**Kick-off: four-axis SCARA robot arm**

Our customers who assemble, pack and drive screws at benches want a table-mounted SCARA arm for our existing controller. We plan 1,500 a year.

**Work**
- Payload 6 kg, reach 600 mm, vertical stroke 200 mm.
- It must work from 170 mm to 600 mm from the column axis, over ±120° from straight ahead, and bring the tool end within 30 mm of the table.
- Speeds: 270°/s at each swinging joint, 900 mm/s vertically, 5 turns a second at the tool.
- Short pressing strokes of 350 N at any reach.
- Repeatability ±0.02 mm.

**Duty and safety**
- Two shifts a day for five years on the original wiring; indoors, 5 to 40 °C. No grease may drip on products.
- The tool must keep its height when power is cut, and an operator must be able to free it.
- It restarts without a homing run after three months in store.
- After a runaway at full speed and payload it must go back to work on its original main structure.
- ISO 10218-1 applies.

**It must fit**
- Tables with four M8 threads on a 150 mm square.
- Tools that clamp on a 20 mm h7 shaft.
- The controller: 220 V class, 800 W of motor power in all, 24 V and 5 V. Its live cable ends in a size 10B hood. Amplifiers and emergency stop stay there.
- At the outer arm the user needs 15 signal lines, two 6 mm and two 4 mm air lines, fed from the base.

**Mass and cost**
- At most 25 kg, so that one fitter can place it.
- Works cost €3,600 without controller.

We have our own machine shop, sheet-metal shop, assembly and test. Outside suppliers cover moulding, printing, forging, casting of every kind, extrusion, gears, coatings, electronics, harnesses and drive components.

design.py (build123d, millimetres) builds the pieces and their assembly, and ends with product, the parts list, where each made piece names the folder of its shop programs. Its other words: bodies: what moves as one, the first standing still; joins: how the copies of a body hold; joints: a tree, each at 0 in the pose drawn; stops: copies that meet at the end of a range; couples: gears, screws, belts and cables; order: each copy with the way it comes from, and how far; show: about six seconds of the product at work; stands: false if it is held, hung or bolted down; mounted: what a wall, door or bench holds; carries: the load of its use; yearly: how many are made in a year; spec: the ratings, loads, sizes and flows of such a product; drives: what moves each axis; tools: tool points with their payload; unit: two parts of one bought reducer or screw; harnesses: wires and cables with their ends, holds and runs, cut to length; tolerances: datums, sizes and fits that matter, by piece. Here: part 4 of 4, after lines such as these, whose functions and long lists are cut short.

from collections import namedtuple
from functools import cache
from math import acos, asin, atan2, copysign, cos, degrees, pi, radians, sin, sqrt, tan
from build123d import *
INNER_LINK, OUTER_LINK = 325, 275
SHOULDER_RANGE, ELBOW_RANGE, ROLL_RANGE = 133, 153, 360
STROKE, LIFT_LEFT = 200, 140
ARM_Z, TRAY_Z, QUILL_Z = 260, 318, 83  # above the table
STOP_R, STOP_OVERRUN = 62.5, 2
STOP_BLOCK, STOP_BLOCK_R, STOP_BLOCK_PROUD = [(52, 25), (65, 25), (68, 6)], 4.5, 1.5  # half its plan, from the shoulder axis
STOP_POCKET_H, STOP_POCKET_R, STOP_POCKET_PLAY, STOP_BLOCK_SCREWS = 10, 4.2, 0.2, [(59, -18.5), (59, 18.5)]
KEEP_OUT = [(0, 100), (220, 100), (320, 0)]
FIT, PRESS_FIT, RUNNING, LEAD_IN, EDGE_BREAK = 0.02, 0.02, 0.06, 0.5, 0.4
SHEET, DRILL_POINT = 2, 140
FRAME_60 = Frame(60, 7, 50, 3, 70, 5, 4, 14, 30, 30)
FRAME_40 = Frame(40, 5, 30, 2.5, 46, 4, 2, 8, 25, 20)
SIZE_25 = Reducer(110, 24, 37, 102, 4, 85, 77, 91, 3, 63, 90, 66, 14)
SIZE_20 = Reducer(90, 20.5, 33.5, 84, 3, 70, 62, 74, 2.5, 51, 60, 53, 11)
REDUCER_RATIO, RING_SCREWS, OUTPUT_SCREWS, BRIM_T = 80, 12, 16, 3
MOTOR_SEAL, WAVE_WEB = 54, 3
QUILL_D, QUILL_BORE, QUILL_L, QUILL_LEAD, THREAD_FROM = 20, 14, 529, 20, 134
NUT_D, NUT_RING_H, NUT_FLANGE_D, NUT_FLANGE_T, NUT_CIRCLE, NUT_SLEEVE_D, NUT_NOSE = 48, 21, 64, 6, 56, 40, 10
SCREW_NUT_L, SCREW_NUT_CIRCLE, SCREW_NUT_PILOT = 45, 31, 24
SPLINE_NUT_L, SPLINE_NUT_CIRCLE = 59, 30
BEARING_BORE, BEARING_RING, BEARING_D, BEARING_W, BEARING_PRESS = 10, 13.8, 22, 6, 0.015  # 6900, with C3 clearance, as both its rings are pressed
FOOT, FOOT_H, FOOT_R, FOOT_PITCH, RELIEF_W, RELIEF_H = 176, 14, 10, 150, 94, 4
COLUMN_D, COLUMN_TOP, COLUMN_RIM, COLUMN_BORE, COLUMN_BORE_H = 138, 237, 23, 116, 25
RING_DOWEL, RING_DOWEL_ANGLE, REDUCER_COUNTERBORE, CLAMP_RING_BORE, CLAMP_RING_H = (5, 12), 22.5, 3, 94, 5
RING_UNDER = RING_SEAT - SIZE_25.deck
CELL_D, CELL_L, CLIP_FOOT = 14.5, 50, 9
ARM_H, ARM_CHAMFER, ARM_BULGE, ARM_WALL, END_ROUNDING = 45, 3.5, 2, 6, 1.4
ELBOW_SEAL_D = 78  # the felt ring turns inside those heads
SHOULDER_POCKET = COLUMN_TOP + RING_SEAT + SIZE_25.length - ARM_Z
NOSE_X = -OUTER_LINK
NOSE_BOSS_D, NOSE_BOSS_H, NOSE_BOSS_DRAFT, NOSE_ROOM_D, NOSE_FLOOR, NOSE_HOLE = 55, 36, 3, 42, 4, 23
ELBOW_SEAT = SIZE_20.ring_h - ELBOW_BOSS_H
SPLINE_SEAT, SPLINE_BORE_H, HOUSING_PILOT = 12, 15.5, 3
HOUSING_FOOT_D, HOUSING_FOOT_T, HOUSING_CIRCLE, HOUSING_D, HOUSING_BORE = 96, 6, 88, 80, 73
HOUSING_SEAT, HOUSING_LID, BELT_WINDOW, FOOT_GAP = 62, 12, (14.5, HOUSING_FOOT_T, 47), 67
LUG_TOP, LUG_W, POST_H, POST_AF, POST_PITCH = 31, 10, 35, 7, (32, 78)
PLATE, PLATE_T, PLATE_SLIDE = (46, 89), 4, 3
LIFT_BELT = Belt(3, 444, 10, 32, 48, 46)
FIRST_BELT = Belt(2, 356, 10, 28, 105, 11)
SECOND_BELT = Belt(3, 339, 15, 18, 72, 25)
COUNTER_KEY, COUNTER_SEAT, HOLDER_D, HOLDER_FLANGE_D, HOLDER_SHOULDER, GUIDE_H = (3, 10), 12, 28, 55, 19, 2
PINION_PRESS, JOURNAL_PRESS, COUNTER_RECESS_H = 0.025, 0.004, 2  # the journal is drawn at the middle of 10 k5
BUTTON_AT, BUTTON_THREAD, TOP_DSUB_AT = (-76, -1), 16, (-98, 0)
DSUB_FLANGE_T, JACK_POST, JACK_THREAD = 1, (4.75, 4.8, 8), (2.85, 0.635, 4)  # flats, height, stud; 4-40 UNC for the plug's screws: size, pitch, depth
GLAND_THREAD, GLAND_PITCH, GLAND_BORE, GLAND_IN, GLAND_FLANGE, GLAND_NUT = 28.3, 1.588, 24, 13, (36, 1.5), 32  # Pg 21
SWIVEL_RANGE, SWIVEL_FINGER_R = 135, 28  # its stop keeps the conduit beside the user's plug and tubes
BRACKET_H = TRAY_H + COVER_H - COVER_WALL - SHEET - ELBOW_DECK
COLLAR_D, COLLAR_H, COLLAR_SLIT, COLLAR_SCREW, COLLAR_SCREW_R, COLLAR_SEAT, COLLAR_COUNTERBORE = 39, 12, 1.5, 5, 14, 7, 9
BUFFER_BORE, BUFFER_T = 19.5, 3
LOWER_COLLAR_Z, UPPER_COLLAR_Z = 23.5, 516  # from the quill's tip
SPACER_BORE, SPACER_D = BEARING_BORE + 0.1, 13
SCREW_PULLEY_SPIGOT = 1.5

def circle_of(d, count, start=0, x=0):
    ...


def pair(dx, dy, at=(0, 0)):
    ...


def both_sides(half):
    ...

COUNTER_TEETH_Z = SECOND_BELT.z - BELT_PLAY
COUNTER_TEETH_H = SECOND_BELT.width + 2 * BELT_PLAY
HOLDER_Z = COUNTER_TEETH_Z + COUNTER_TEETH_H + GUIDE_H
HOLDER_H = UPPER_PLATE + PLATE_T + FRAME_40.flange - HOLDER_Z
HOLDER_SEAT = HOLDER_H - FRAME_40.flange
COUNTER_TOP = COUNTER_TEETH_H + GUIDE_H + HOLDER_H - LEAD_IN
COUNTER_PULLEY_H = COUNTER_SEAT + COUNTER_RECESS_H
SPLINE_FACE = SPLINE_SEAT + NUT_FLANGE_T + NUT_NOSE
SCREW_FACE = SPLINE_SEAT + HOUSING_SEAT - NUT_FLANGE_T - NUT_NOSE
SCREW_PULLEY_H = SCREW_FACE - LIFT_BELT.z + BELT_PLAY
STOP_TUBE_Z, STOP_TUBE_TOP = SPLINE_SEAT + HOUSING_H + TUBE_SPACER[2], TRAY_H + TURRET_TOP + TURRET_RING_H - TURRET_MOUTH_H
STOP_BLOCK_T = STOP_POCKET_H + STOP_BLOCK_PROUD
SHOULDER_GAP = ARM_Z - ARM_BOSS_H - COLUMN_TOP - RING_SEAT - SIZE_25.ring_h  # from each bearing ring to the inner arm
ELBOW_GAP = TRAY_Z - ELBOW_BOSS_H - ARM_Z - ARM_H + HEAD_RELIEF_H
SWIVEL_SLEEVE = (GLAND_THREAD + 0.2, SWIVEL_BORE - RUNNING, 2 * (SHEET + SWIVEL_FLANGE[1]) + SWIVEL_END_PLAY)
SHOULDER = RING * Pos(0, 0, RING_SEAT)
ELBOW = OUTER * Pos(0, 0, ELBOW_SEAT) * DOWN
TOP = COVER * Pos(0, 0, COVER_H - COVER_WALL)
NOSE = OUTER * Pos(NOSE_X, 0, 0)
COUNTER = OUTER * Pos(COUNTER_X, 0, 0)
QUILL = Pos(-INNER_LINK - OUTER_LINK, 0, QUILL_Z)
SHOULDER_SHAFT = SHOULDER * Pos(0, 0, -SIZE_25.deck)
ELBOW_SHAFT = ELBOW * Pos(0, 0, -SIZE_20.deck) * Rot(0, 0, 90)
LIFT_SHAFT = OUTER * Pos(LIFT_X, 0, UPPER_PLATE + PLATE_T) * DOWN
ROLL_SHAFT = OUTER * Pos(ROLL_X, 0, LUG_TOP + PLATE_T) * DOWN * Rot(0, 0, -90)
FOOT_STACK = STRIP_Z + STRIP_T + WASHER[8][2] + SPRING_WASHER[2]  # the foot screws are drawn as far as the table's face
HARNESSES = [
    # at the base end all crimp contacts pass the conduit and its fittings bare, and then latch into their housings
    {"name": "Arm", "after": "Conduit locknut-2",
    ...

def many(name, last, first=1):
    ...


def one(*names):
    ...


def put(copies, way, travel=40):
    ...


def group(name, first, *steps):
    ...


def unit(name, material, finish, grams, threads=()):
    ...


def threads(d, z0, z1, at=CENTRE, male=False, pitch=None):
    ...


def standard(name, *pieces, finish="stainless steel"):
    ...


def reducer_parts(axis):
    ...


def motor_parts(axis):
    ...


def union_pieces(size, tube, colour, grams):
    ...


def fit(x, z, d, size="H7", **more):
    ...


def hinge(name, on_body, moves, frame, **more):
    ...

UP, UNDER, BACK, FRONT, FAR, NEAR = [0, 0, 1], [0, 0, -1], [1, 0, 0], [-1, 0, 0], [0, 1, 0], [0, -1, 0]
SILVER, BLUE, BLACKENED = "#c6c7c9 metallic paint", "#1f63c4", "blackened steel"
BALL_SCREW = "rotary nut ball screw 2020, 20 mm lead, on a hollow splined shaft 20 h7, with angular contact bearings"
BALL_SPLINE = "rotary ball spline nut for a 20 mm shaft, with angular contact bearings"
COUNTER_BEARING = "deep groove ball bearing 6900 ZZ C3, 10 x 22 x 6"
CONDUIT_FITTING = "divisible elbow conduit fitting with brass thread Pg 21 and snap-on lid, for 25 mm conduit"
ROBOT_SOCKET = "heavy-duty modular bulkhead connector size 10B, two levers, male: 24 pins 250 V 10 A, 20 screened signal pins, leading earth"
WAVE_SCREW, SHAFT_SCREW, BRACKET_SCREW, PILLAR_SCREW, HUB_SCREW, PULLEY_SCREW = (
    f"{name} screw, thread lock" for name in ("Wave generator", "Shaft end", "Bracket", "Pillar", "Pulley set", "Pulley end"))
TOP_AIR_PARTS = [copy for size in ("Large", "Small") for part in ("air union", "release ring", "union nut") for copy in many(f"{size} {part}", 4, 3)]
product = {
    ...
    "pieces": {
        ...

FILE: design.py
        **standard(f"ORING {MOTOR_SEAL}x1.5", "Motor O-ring", finish="black rubber"),
        # drawn as squeezed, 1 mm lower than bought
        "Shoulder gap seal": unit(f"felt ring {SIZE_25.out_d} x {CLAMP_RING_BORE} x {SHOULDER_GAP + 1:g}", "wool felt", "light grey plastic", 2.3),
        "Elbow gap seal": unit(f"felt ring {SIZE_20.out_d} x {ELBOW_SEAL_D} x {ELBOW_GAP + 1:g}", "wool felt", "light grey plastic", 1.3),
        "Quill": unit(BALL_SCREW, "hardened shaft steel", "steel", 600),
        "Ball nut": unit(BALL_SCREW, "steel", "steel", 260, threads(4, 0, NUT_NOSE, circle_of(SCREW_NUT_CIRCLE, 4, 45))),
        "Ball nut bearing": unit(BALL_SCREW, "steel", "steel", 130),
        "Spline nut": unit(BALL_SPLINE, "steel", "steel", 230, threads(4, 0, NUT_NOSE, circle_of(SPLINE_NUT_CIRCLE, 4, 45))),
        "Spline nut bearing": unit(BALL_SPLINE, "steel", "steel", 100),
        "Lift belt": unit("toothed belt 444-3GT-10, 3 mm pitch, 10 wide", "rubber", "black rubber", 11),
        "First roll belt": unit("toothed belt GT2 356 x 10, 2 mm pitch, 10 wide", "rubber", "black rubber", 5),
        "Second roll belt": unit("toothed belt 339-3GT-15, 3 mm pitch, 15 wide", "rubber", "black rubber", 13),
        "Bearing inner ring": unit(COUNTER_BEARING, "steel", "steel", 3),
        "Bearing outer ring": unit(COUNTER_BEARING, "steel", "steel", 6.5),
        "Motor key": unit("parallel key DIN 6885 A 5x5x14", "steel", "steel", 2.5),
        "Pulley key": unit("parallel key DIN 6885 A 3x3x18", "steel", "steel", 1.2),
        "Countershaft key": unit("parallel key DIN 6885 B 3x3x10", "steel", "steel", 0.7),
        "Core plug": unit("cup plug DIN 443 25", "steel", "zinc steel", 6),
        "Stop tube spacer": unit("spacer sleeve 4.3 x 7 x 18", "steel", "zinc steel", 3.4),
        "Panel pillar": unit("hexagon spacer M5 x 200, male and female", "steel", "zinc steel", 135, threads(5, 0, -7, male=True) + threads(5, BRACKET_H, BRACKET_H - 10)),
        "Post": unit("hexagon spacer M4 x 35, male and female", "steel", "zinc steel", 11, threads(4, 0, -7, male=True) + threads(4, POST_H, POST_H - 10)),
        "Conduit socket": unit(CONDUIT_FITTING, "brass", "nickel", 28, threads(GLAND_THREAD, 0, -GLAND_IN, male=True, pitch=GLAND_PITCH)),
        "Conduit elbow": unit(CONDUIT_FITTING, "PA6", "black plastic", 10),
        "Conduit elbow lid": unit(CONDUIT_FITTING, "PA6", "black plastic", 5),
        "Swivel bush": unit("flanged plain bearing bush 32 x 34 x 3, flange 38 x 1", "acetal (POM)", "dark grey plastic", 0.8),
        "Conduit locknut": unit("conduit locknut Pg 21", "brass", "nickel", 10, threads(GLAND_THREAD, -SHEET, -SHEET - 5, pitch=GLAND_PITCH)),
        **union_pieces("Large", 6, "#3f6fe0 plastic", 9),
        **union_pieces("Small", 4, "black plastic", 7),
        "Brake release button": unit("push button 16 mm, momentary, 24 V 3 A, 2.8 mm tabs", "PC", "#d9581c plastic", 9, threads(BUTTON_THREAD, 0, -12, male=True, pitch=1)),
        "Button nut": unit("panel nut M16x1", "brass", "nickel", 3, threads(BUTTON_THREAD, -SHEET, -SHEET - 3, pitch=1)),
        "User socket": unit("D-sub 15 panel socket with removable crimp contacts and screen tabs on its shell", "steel", "nickel", 9),
        "Jack post": unit("D-sub jack post 4.8 high, 4-40 UNC inside, M3x8 stud", "brass", "nickel", 0.9,
                          threads(3, 0, -JACK_POST[2], male=True) + threads(JACK_THREAD[0], JACK_POST[1], JACK_POST[1] - JACK_THREAD[2], pitch=JACK_THREAD[1])),
        "Connector housing": unit(ROBOT_SOCKET, "aluminium A380", "grey paint", 65),
        "Connector seal": unit(ROBOT_SOCKET, "rubber NBR", "black rubber", 2),
        "Connector insert": unit(ROBOT_SOCKET, "PC V0", "light grey plastic", 75),
        "Connector lever": unit(ROBOT_SOCKET, "stainless steel 304", "stainless steel", 15),
        "Encoder cell": unit("lithium cell ER14505 3.6 V with leads, for encoder backup", "steel", "#7a4fb0 plastic", 19),
        "Cell clip": unit("nylon clip for 14.5 mm cells, M3", "PA6", "black plastic", 2, threads(3, 0, 2 - CLIP_FOOT)),
        "Spring washer": unit("spring lock washer DIN 127 M8", "stainless steel 304", "stainless steel", 1.6),
        "Shaft end washer": unit("heavy washer DIN 7349 M4", "steel", "zinc steel", 1.2),
        "Pulley end washer": unit("wide washer 3.2 x 12 x 1", "steel", "zinc steel", 0.8),
        "Earth lock washer": unit("toothed lock washer DIN 6798 A M4", "spring steel", "zinc steel", 0.1),
        "Foot screw": unit("socket head screw M8, its length to suit the table", "stainless steel 304", "stainless steel", 20, threads(8, 0, -FOOT_STACK, male=True)),
        # the screws of the drives and stops get thread lock; those that bear on ABS a nylon patch and 0.4 N m
        **standard("ISO4762 M8x12", "Shoulder stop screw", "Elbow stop screw", finish="nickel"),  # class 12.9
        **standard("ISO4762 M5x16", "Ring screw", "Motor screw", "Stop block screw", "Collar screw", WAVE_SCREW, finish=BLACKENED),
        **standard("ISO4762 M4x35", "Stop tube screw", finish=BLACKENED),
        **standard("ISO4762 M4x40", "Shoulder reducer screw", finish=BLACKENED),
        **standard("ISO4762 M4x20", "Shoulder output screw", finish=BLACKENED),
        **standard("ISO4762 M4x16", "Ball nut pulley screw", "Ball nut flange screw", finish=BLACKENED),
        **standard("ISO4762 M4x12", "Spline flange screw", "Spline pulley screw", "Housing screw", "Plate screw", finish=BLACKENED),
        **standard("ISO4762 M4x10", "Small motor screw", "Holder screw", "Earth screw", finish="zinc steel"),
        **standard("ISO4762 M3x30", "Elbow reducer screw", finish=BLACKENED),
        **standard("ISO4762 M3x20", "Elbow output screw", finish=BLACKENED),
        **standard("ISO7380 M4x8", BRACKET_SCREW, "Rear panel screw"),
        **standard("ISO7380 M4x10", SHAFT_SCREW, finish=BLACKENED),
        **standard("ISO7380 M5x10", PILLAR_SCREW),
        **standard("ISO7380 M4x12", "Connector screw"),
        **standard("ISO7380 M3x10", "Cover screw"),
        **standard("ISO7380 M3x8", "Bottom plate screw", "Board screw", "Turret screw", "Top panel screw", "Roof screw", "Door screw", PULLEY_SCREW),
        **standard("ISO10642 M3x8", "End cap screw", "Shoulder cap screw", "Elbow cap screw"),
        **standard("ISO2338 5x12", "Ring dowel", finish="steel"),
        **standard("ISO4026 M3x4", HUB_SCREW, finish=BLACKENED),
        **standard("ISO7089 M8", "Foot washer"),
        **standard("ISO7089 M5", "Wave generator washer"),
        **standard("ISO7089 M4", "Plate washer", "Earth washer"),
        **standard("ISO4032 M4", "Earth nut"),
        **standard("ISO10511 M4", "Connector nut"),
        **standard("ISO10511 M3", "User socket nut"),
        **standard("CLINCH M3", "Clinch nut", finish="zinc steel"),
        **standard("STUD M4x10", "Earth stud", finish="zinc steel"),
        **standard("STANDOFF M3x10", "Board standoff", "Swivel stop post"),
    },
    "bodies": {
        "base": ["Base-1"],
        "shoulder rotor": one("Shoulder rotor", "Shoulder wave generator", "Motor key", "Wave generator washer", WAVE_SCREW),
        "inner arm": one("Inner arm", "Rear end cap", "Front end cap", "Shoulder cap", "Elbow cap", "Core plug", "Stop buffer", "Shoulder circular spline", "Elbow circular spline",
                         "Shoulder output O-ring", "Elbow output O-ring", "Stop block", "Shoulder gap seal", "Elbow gap seal")
        + many("Stop block screw", 2) + many("End cap screw", 4) + many("Shoulder cap screw", 2) + many("Elbow cap screw", 2) + many("Elbow stop screw", 2)
        + many("Shoulder output screw", OUTPUT_SCREWS) + many("Elbow output screw", OUTPUT_SCREWS),
        "outer arm": one("Outer arm tray", "Spline nut bearing", "Nut housing", "Ball nut bearing", "Stop tube", "Lift brake", "Roll brake", "Bearing holder", "Harness bracket", "Cover",
                         "Cover foot ring", "Turret ring", "Top panel", "Brake release button", "Button nut", "Lift belt", "First roll belt", "Second roll belt", "Elbow brim O-ring")
        + reducer_parts("Elbow")[:3] + motor_parts("Elbow")[:2] + motor_parts("Lift")[:2] + motor_parts("Roll")[:2]
        + many("Elbow reducer screw", RING_SCREWS) + many("Motor screw", 8, 5) + many("Spline flange screw", 6) + many("Housing screw", 5)
        + many("Stop tube spacer", 3) + many("Stop tube screw", 3) + many("Panel pillar", 2) + many(PILLAR_SCREW, 2)
        + many("Ball nut flange screw", 6) + many("Post", 8) + many("Slide plate", 3) + many("Plate washer", 12) + many("Plate screw", 12)
        + many("Small motor screw", 4) + many("Holder screw", 2) + many("Bearing outer ring", 2) + many(BRACKET_SCREW, 2) + many("Cover screw", 6)
        + many("Turret screw", 3) + many("Top panel screw", 2) + many("Roof screw", 6) + many("Clinch nut", 6) + many("Jack post", 4, 3) + many("User socket nut", 4, 3) + TOP_AIR_PARTS
        + many("Swivel bush", 2) + many("Swivel stop post", 2) + ["User socket-2", "Stop buffer-2", "Motor O-ring-2", "Earth stud-1", "Earth washer-2", "Earth lock washer-2", "Earth nut-1"],
        "conduit swivel": one("Swivel sleeve", "Swivel stop") + ["Conduit socket-2", "Conduit elbow-2", "Conduit elbow lid-2", "Conduit locknut-2"],
        "elbow rotor": one("Elbow rotor", "Elbow wave generator") + ["Motor key-2", "Wave generator washer-2", f"{WAVE_SCREW}-2"],
        "spline nut": one("Spline nut", "Spline pulley") + many("Spline pulley screw", 4),
        "quill": one("Quill", "Catch cup") + many("Stop collar", 2) + many("Collar screw", 2) + many("Collar buffer", 2),
        "ball nut": one("Ball nut", "Ball nut pulley") + many("Ball nut pulley screw", 4),
        "lift rotor": one("Lift rotor", "Lift motor pulley", "Pulley key", "Pulley end washer", PULLEY_SCREW) + many(HUB_SCREW, 2),
        "countershaft": one("Countershaft", "Countershaft pulley", "Countershaft key", "Countershaft pinion", "Bearing spacer")
        + many("Bearing inner ring", 2) + many("Shaft end washer", 2) + many(SHAFT_SCREW, 2),
        "roll rotor": one("Roll rotor", "Roll motor pulley") + ["Pulley key-2"] + many(HUB_SCREW, 4, 3),
    },
    "joins": [
        *[[standoff, "Bottom plate-1", "press"] for standoff in many("Board standoff", 4)],
        *[[nut, sheet, "press"] for nut, sheet in zip(many("Clinch nut", 8), 6 * one("Top panel") + 2 * one("Rear panel"))],
        *[[post, "Harness bracket-1", "press"] for post in many("Swivel stop post", 2)],
        ["Swivel bush-1", "Top panel-1", "press"], ["Swivel bush-2", "Harness bracket-1", "press"],
        ["Earth stud-1", "Harness bracket-1", "press"],
        ["Ring dowel-1", "Base-1", "press"], ["Core plug-1", "Inner arm-1", "press"],
        ["Stop buffer-1", "Stop block-1", "glue"], ["Stop buffer-2", "Outer arm tray-1", "glue"],
        *[[f"Stop collar-{k}", "Quill-1", "clamp"] for k in (1, 2)],
        *[[f"Collar buffer-{k}", f"Stop collar-{k}", "glue"] for k in (1, 2)],
        ["Catch cup-1", "Quill-1", "glue"],  # silicone, which also fills the quill's grooves
        *[[f"{axis} gap seal-1", f"{axis} circular spline-1", "glue"] for axis in ("Shoulder", "Elbow")],
        ["Countershaft pinion-1", "Countershaft-1", "press"],
        ["Countershaft pulley-1", "Countershaft-1", "glue"],  # retaining compound takes up the key's play
        *[[f"Bearing outer ring-{k}", "Bearing holder-1", "press"] for k in (1, 2)],
        *[[f"Bearing inner ring-{k}", "Countershaft-1", "press"] for k in (1, 2)],
        ["Encoder cell-1", "Cell clip-1", "clamp"],
    ],
    "joints": [
        hinge("shoulder", "base", "inner arm", SHOULDER, range=[-SHOULDER_RANGE, SHOULDER_RANGE]),
        hinge("elbow", "inner arm", "outer arm", ELBOW, range=[-ELBOW_RANGE, ELBOW_RANGE]),
        hinge("roll", "outer arm", "spline nut", NOSE, range=[-ROLL_RANGE, ROLL_RANGE]),
        {"name": "lift", "type": "slide", "on": "spline nut", "moves": "quill", "at": list(NOSE.position), "axis": UP, "range": [LIFT_LEFT - STROKE, LIFT_LEFT]},
        hinge("shoulder rotor", "base", "shoulder rotor", SHOULDER_SHAFT),
        hinge("elbow rotor", "outer arm", "elbow rotor", ELBOW_SHAFT),
        hinge("ball nut", "outer arm", "ball nut", NOSE * Pos(0, 0, SCREW_FACE + NUT_NOSE)),
        hinge("lift rotor", "outer arm", "lift rotor", LIFT_SHAFT),
        hinge("countershaft", "outer arm", "countershaft", COUNTER * Pos(0, 0, HOLDER_Z)),
        hinge("roll rotor", "outer arm", "roll rotor", ROLL_SHAFT),
        hinge("conduit swivel", "outer arm", "conduit swivel", TOP, range=[-SWIVEL_RANGE, SWIVEL_RANGE]),
    ],
    "couples": [
        # the flexspline is fast to the motor's case, so a wave generator makes 81 turns for one of the circular spline
        {"follows": "shoulder rotor", "drive": "shoulder", "ratio": REDUCER_RATIO + 1, "between": one("Shoulder wave generator", "Shoulder circular spline"), "unit": True},
        {"follows": "elbow rotor", "drive": "elbow", "ratio": -REDUCER_RATIO - 1, "between": one("Elbow wave generator", "Elbow flexspline"), "unit": True},
        # the ball nut also turns one to one with the roll, so that rolling keeps the height
        {"follows": "ball nut", "drive": "lift", "ratio": -360 / QUILL_LEAD, "between": one("Ball nut", "Quill"), "unit": True},
        {"follows": "lift rotor", "drive": "ball nut", "between": one("Lift motor pulley", "Ball nut pulley"), "belt": "Lift belt-1", "ratio": LIFT_BELT.driven / LIFT_BELT.driver},
        {"follows": "countershaft", "drive": "roll", "between": one("Countershaft pinion", "Spline pulley"), "belt": "Second roll belt-1", "ratio": SECOND_BELT.driven / SECOND_BELT.driver},
        {"follows": "roll rotor", "drive": "countershaft", "between": one("Roll motor pulley", "Countershaft pulley"), "belt": "First roll belt-1", "ratio": FIRST_BELT.driven / FIRST_BELT.driver},
        # the conduit drags its swivel round as far as the stop, and bends for the rest; taken as an even ratio
        {"follows": "conduit swivel", "drive": "elbow", "ratio": -SWIVEL_RANGE / ELBOW_RANGE, "cable": True},
    ],
    "stops": [  # in the overtravel, beyond the controller's ranges
        *[{"joint": joint.lower(), "at": side * (reach + STOP_OVERRUN), "between": [f"Stop buffer-{n}", f"{joint} stop screw-{k}"]}
          for n, joint, reach in ((1, "Shoulder", SHOULDER_RANGE), (2, "Elbow", ELBOW_RANGE)) for k, side in ((1, 1), (2, -1))],
        *[{"joint": "conduit swivel", "at": side * SWIVEL_RANGE, "between": ["Swivel stop-1", f"Swivel stop post-{k}"]} for k, side in ((1, -1), (2, 1))],
        {"joint": "lift", "at": TRAY_Z - NOSE_BOSS_H - (QUILL_Z + LOWER_COLLAR_Z + COLLAR_H + BUFFER_T), "between": one("Collar buffer", "Outer arm tray")},
        {"joint": "lift", "at": TRAY_Z + STOP_TUBE_TOP - (QUILL_Z + UPPER_COLLAR_Z - BUFFER_T), "between": ["Collar buffer-2", "Stop tube-1"]},
    ],
    "drives": [
        {"joint": "shoulder", "by": one("Shoulder stator", "Shoulder rotor"), "rated": 76, "peak": 178, "speed": 315, "brake": False},
        {"joint": "elbow", "by": one("Elbow stator", "Elbow rotor"), "rated": 38, "peak": 96, "speed": 315, "brake": False},
        {"joint": "lift", "by": one("Lift stator", "Lift rotor"), "rated": 150, "peak": 350, "speed": 1100, "brake": True, "with": "roll"},
        {"joint": "roll", "by": one("Roll stator", "Roll rotor"), "rated": 4.3, "peak": 10, "speed": 2000, "brake": True},
    ],
    "tools": [{"on": "Quill-1", "at": list(QUILL.position), "payload_kg": 6}],
    "harnesses": HARNESSES,
    "order": [
        group("bottom", "Bottom plate-1", put(many("Board standoff", 4), UNDER), put("Battery board-1", UP), put(many("Board screw", 4), UP)),
        {"put": ["Base-1"]}, put("Ring dowel-1", UP), put("Earth washer-1", UNDER), put("Earth lock washer-1", UNDER), put("Earth screw-1", UNDER),
        put("@bottom", UNDER), put(many("Bottom plate screw", 4), UNDER),
        group("shoulder motor", motor_parts("Shoulder"), put("Motor key-1", BACK)),
        group("shoulder drive", "Shoulder ring-1", put("Shoulder brim O-ring-1", UP), put(reducer_parts("Shoulder"), UP), put("Reducer clamp ring-1", UP),
              put(many("Shoulder reducer screw", RING_SCREWS), UNDER, 50), put("Motor O-ring-1", UNDER), put("@shoulder motor", UNDER), put(many("Motor screw", 4), UNDER, 140),
              put("Wave generator washer-1", UP), put(f"{WAVE_SCREW}-1", UP), put("Shoulder output O-ring-1", UP), put("Shoulder gap seal-1", UP)),
        put("@shoulder drive", UP, 155), put(many("Ring screw", 8), UP, 50), put(many("Shoulder stop screw", 2), UP),
        group("inner arm", "Inner arm-1", put("Stop block-1", UNDER), put(many("Stop block screw", 2), UNDER),
              put("Rear end cap-1", BACK, 60), put("Front end cap-1", FRONT, 60), put(many("End cap screw", 4), UNDER),
              put("Core plug-1", UNDER), put("Stop buffer-1", UNDER), put(many("Elbow stop screw", 2), UP)),

        put("@inner arm", UP), put(many("Shoulder output screw", OUTPUT_SCREWS), UP, 60), put("Shoulder cap-1", UP), put(many("Shoulder cap screw", 2), UP),
        group("elbow motor", motor_parts("Elbow"), put("Motor key-2", NEAR)),
        group("outer arm", "Outer arm tray-1", put("Stop buffer-2", UNDER), put("Elbow brim O-ring-1", UNDER, 60),
              put(reducer_parts("Elbow"), UNDER, 60), put(many("Elbow reducer screw", RING_SCREWS), UNDER, 60), put("Motor O-ring-2", UP), put("@elbow motor", UP, 60),
              put(many("Motor screw", 8, 5), UP, 120), put("Wave generator washer-2", UNDER), put(f"{WAVE_SCREW}-2", UNDER), put("Elbow output O-ring-1", UNDER), put("Elbow gap seal-1", UNDER)),
        put("@outer arm", UP), put(many("Elbow output screw", OUTPUT_SCREWS), UNDER, 60), put("Elbow cap-1", UNDER), put(many("Elbow cap screw", 2), UNDER),
        put(one("Spline nut bearing", "Spline nut"), UP, 80), put(many("Spline flange screw", 6), UP), put("Spline pulley-1", UP), put(many("Spline pulley screw", 4), UP),
        put(many("Post", 4), UP), group("pinion shaft", "Countershaft-1", put("Countershaft pinion-1", UNDER)),
        # the three endless belts are hung round the countershaft on the bench and go in with it
        group("countershaft", "Bearing holder-1", put(one("Bearing outer ring", "Bearing inner ring"), UNDER), put("Bearing spacer-1", UP),
              put(["Bearing outer ring-2", "Bearing inner ring-2"], UP), put("Slide plate-2", UNDER), put(many("Holder screw", 2), UP),
              put("@pinion shaft", UNDER, 50), put("Shaft end washer-1", UP), put(f"{SHAFT_SCREW}-1", UP), put("Lift belt-1", UNDER, 50), put("Second roll belt-1", UNDER),
              put("Countershaft key-1", BACK), put("Countershaft pulley-1", UNDER), put("Shaft end washer-2", UNDER), put(f"{SHAFT_SCREW}-2", UNDER), put("First roll belt-1", UNDER)),
        put("@countershaft", UP, 80),
        # each motor's flanged pulley is dropped into its belt's slack loop, and then drawn back
        group("roll motor", "Slide plate-1", put(motor_parts("Roll") + ["Roll brake-1"], UP), put(many("Small motor screw", 2), UP, 135),
              put("Pulley key-2", FAR), put("Roll motor pulley-1", UNDER), put(f"{HUB_SCREW}-3", FAR, 50), put(f"{HUB_SCREW}-4", FRONT)),
        {"put": ["@roll motor"], "path": [[-11, 0, 0], [0, 0, 120]]},
        group("lift motor", "Slide plate-3", put(motor_parts("Lift") + ["Lift brake-1"], UP), put(many("Small motor screw", 4, 3), UP, 135),
              put("Pulley key-1", BACK), put("Lift motor pulley-1", UNDER), put("Pulley end washer-1", UNDER), put(f"{PULLEY_SCREW}-1", UNDER),
              put(f"{HUB_SCREW}-1", BACK), put(f"{HUB_SCREW}-2", FAR, 50)),
        put(many("Post", 8, 5), UP), {"put": ["@lift motor"], "path": [[-11, 0, 0], [0, 0, 100]]},
        # the quill comes down through both loops, and the housing's open foot passes over their strands
        group("quill", one("Quill", "Ball nut", "Ball nut bearing"), put("Nut housing-1", UP, 290), put(many("Ball nut flange screw", 6), UNDER, 80),
              put("Ball nut pulley-1", UNDER, 310), put(many("Ball nut pulley screw", 4), UNDER, 70), put(many("Stop tube spacer", 3), UP), put("Stop tube-1", UP, 200),
              put(many("Stop tube screw", 3), UP, 60)),
        put("@quill", UP, 300), put(many("Housing screw", 5), UP, 90),
        # the plates are slid to tension the belts: the countershaft's first, then the motors'
        put(many("Plate washer", 12), UP), put(many("Plate screw", 8, 5), UP), put(many("Plate screw", 4), UP), put(many("Plate screw", 12, 9), UP),
        group("bracket", "Harness bracket-1", put(many("Swivel stop post", 2), UP), put("Swivel bush-2", UNDER), put("Earth stud-1", FRONT)),
        put("@bracket", UP, 110), put(many(BRACKET_SCREW, 2), UP), put(many("Panel pillar", 2), UP),
        group("top panel", "Top panel-1", put(many("Clinch nut", 6), UNDER), put("Swivel bush-1", UP), put("Brake release button-1", UP), put("Button nut-1", UNDER),
              put("User socket-2", UNDER), put(many("Jack post", 4, 3), UP), put(many("User socket nut", 4, 3), UNDER),
              *[put([f"{size} air union-{k}", f"{size} release ring-{k}"], UP) for size in ("Large", "Small") for k in (3, 4)],
              put(many("Large union nut", 4, 3) + many("Small union nut", 4, 3), UNDER)),
        put("@top panel", UP), put("Swivel sleeve-1", UNDER), put(many("Top panel screw", 2), UP), put(many(PILLAR_SCREW, 2), UP),
        put("Conduit socket-2", UP), put("Swivel stop-1", UNDER, 20), put("Conduit locknut-2", UNDER),
        put("Earth washer-2", BACK), put("Earth lock washer-2", BACK), put("Earth nut-1", BACK),
        group("cover", "Cover-1", put("Turret ring-1", UP), put(many("Turret screw", 3), UNDER, 170)),
        # cover and foot ring are threaded over the conduit while it stands upright; the divided elbow then shuts round the wires, and is unclipped again for service
        put("@cover", UP, 270), put(many("Roof screw", 6), UP), put("Cover foot ring-1", UP, 270), put(many("Cover screw", 6), UP),
        {"put": ["Conduit elbow-2"], "path": [[6, 0, 0], [0, 0, 40]]}, {"put": ["Conduit elbow lid-2"], "path": [[-6, 0, 0], [0, 0, 50]]},
        group("rear panel", "Rear panel-1", put(many("Clinch nut", 8, 7), FRONT),
              put("Conduit socket-1", BACK), put("Cable anchor-1", FRONT), put("Conduit locknut-1", FRONT, 60),
              put(one("Connector housing", "Connector seal", "Connector insert") + many("Connector lever", 2), BACK), put(many("Connector screw", 4), BACK), put(many("Connector nut", 4), FRONT),
              put("User socket-1", FRONT), put(many("Jack post", 2), BACK), put(many("User socket nut", 2), FRONT),
              *[put([f"{size} air union-{k}", f"{size} release ring-{k}"], BACK) for size in ("Large", "Small") for k in (1, 2)],
              put(many("Large union nut", 2) + many("Small union nut", 2), FRONT)),
        put("@rear panel", BACK, 60), put(many("Rear panel screw", 4), BACK), put("Earth washer-3", BACK), put("Earth lock washer-3", BACK), put("Earth screw-2", BACK),
        {"put": ["Conduit elbow-1"], "path": [[0, 0, 6], [40, 0, 0]]}, {"put": ["Conduit elbow lid-1"], "path": [[0, 0, -6], [50, 0, 0]]},
        group("battery door", "Battery door-1", put("Cell clip-1", FRONT), put("Door screw-1", BACK), put("Encoder cell-1", UP, 60)),
        put("@battery door", BACK, 70), put(many("Door screw", 3, 2), BACK),
        put("Collar buffer-1", UNDER, 50), put("Stop collar-1", UNDER, 50), put("Collar screw-1", NEAR), put("Catch cup-1", UNDER),
        put("Collar buffer-2", UP), put("Stop collar-2", UP), put("Collar screw-2", FAR),
        put(many("Foot washer", 4), UP), put(many("Foot washer", 8, 5), UP), put(many("Foot strip", 2), UP), put(many("Foot washer", 12, 9), UP),
        put(many("Spring washer", 4), UP), put(many("Foot screw", 4), UP, 50),
    ],
    "show": [
        {"move": {"lift": 120}, "seconds": 0.6},
        {"move": {"shoulder": 50, "elbow": 75, "roll": 120}, "seconds": 1.1},
        {"move": {"lift": -50}, "seconds": 0.6},
        {"move": {"lift": 120}, "seconds": 0.6},
        {"move": {"shoulder": -75, "elbow": 105, "roll": -240}, "seconds": 1.3},
        {"move": {"lift": -50}, "seconds": 0.6},
        {"move": {"lift": 120}, "seconds": 0.6},
        {"move": {"shoulder": 0, "elbow": 0, "roll": 0, "lift": 0}, "seconds": 1.1},
    ],
    "stands": False,
    "mounted": ["Base-1"] + many("Foot screw", 4),
    "tolerances": {
        "Base": {"general": "ISO 2768-mK", "datums": [[0, FOOT / 2 - 5, 0], [COLUMN_BORE / 2, 0, COLUMN_TOP - 8]], "features": [fit(0, COLUMN_TOP - 8, COLUMN_BORE, "H8")]},
        "Shoulder ring": {"general": "ISO 2768-fH", "datums": [[COLUMN_D / 2 - 2, 0, 0], [SIZE_25.d / 2, 0, 5]],
                          "features": [fit(0, 5, SIZE_25.d), fit(0, RING_UNDER + 7, FRAME_60.pilot, position=0.03), fit(0, -10, COLUMN_BORE - RUNNING, "h7")]},
        "Inner arm": {"general": "ISO 2768-mK", "datums": [[SIZE_25.out_seal / 2, 0, SHOULDER_POCKET], [SIZE_25.out_d / 2, 0, 3]],
                      "features": [fit(0, 3, SIZE_25.out_d), fit(-INNER_LINK, ARM_H - 4, SIZE_20.out_d, position=0.05)]
                      + [{"at": [*p, STOP_POCKET_H / 2], "place": 0.05} for p in pair(0, 2 * STOP_BLOCK[0][1] + STOP_POCKET_PLAY, (STOP_BLOCK_SCREWS[0][0], 0))]},
        "Stop block": {"general": "ISO 2768-fH", "features": [{"at": [*p, -STOP_BLOCK_T / 2], "place": 0.04} for p in pair(0, 2 * STOP_BLOCK[0][1], (STOP_BLOCK_SCREWS[0][0], 0))]},
        "Outer arm tray": {"general": "ISO 2768-mK", "datums": [[SIZE_20.brim_seal / 2, 0, ELBOW_SEAT], [SIZE_20.d / 2, 0, 0], [NOSE_X + NUT_D / 2, 0, 4]],
                           "features": [fit(0, 0, SIZE_20.d), fit(0, ELBOW_SEAT + 5, FRAME_60.pilot, position=0.04), fit(NOSE_X, 4, NUT_D, position=0.04),
                                        fit(NOSE_X, SPLINE_SEAT + 1.5, HOUSING_FOOT_D, position=0.04)]},  # the last two are bored without moving the table
        "Nut housing": {"general": "ISO 2768-fH", "datums": [[-HOUSING_D / 2, 0, 0], [(FIT - HOUSING_FOOT_D) / 2, 0, 3]],
                        "features": [fit(0, 3, HOUSING_FOOT_D - FIT, "h7"), fit(0, HOUSING_SEAT + HOUSING_LID / 2, NUT_D, position=0.02)]},
        "Bearing holder": {"general": "ISO 2768-fH", "features": [fit(0, z, BEARING_D - BEARING_PRESS, "JS6") for z in (3, HOLDER_H - 3)]
                           + [fit(0, HOLDER_SEAT - PLATE_T / 2, FRAME_40.pilot - FIT, "h7")]
                           + [{"at": [HOLDER_SHOULDER / 2 + 0.7, 0, z], "place": 0.02} for z in (BEARING_W, HOLDER_H - BEARING_W)]},
        "Countershaft": {"general": "ISO 2768-fH", "features": [fit(0, COUNTER_TOP - BEARING_W / 2, BEARING_BORE + JOURNAL_PRESS, "js5", ra=0.4),  # 10 k5
                                                                fit(0, COUNTER_TEETH_H / 2, BEARING_BORE + PINION_PRESS, "js6"), fit(0, -COUNTER_SEAT / 2, BEARING_BORE - FIT, "h6")]},
        "Countershaft pulley": {"general": "ISO 2768-fH", "features": [fit(0, COUNTER_PULLEY_H / 2, BEARING_BORE)]},
        "Spline pulley": {"general": "ISO 2768-fH", "features": [fit(0, (SPLINE_FACE - COUNTER_TEETH_Z) / 2, NUT_SLEEVE_D)]},
        "Ball nut pulley": {"general": "ISO 2768-fH", "features": [fit(0, SCREW_PULLEY_H + SCREW_PULLEY_SPIGOT / 2, SCREW_NUT_PILOT - FIT, "h7")]},
        "Slide plate": {"general": "ISO 2768-mK", "features": [fit(0, PLATE_T / 2, FRAME_40.pilot)]},
        "Stop collar": {"general": "ISO 2768-mK", "features": [fit(0, COLLAR_H / 2, QUILL_D, "H8")]},
        "Swivel sleeve": {"general": "ISO 2768-fH", "features": [fit(0, SWIVEL_SLEEVE[2] / 2, SWIVEL_SLEEVE[1], "h8", ra=0.8)]},
        "Bearing spacer": {"general": "ISO 2768-fH", "features": [{"at": [SPACER_D / 2 - 0.7, 0, HOLDER_H - 2 * BEARING_W], "place": 0.02}]},
    },
    "carries": [{"on": ["Quill-1"], "newtons": 60}],
    "spec": {
        "grams": 20000, "volts": 220, "watts": 800,
        "mates": [["Base-1", f"holes {FOOT_PITCH}"]], "keep_out": both_sides(KEEP_OUT),
        "loads": [{"on": "Quill-1", "newtons": 350, "way": UP, "at": list(QUILL.position)}],  # the peak push
    },
}
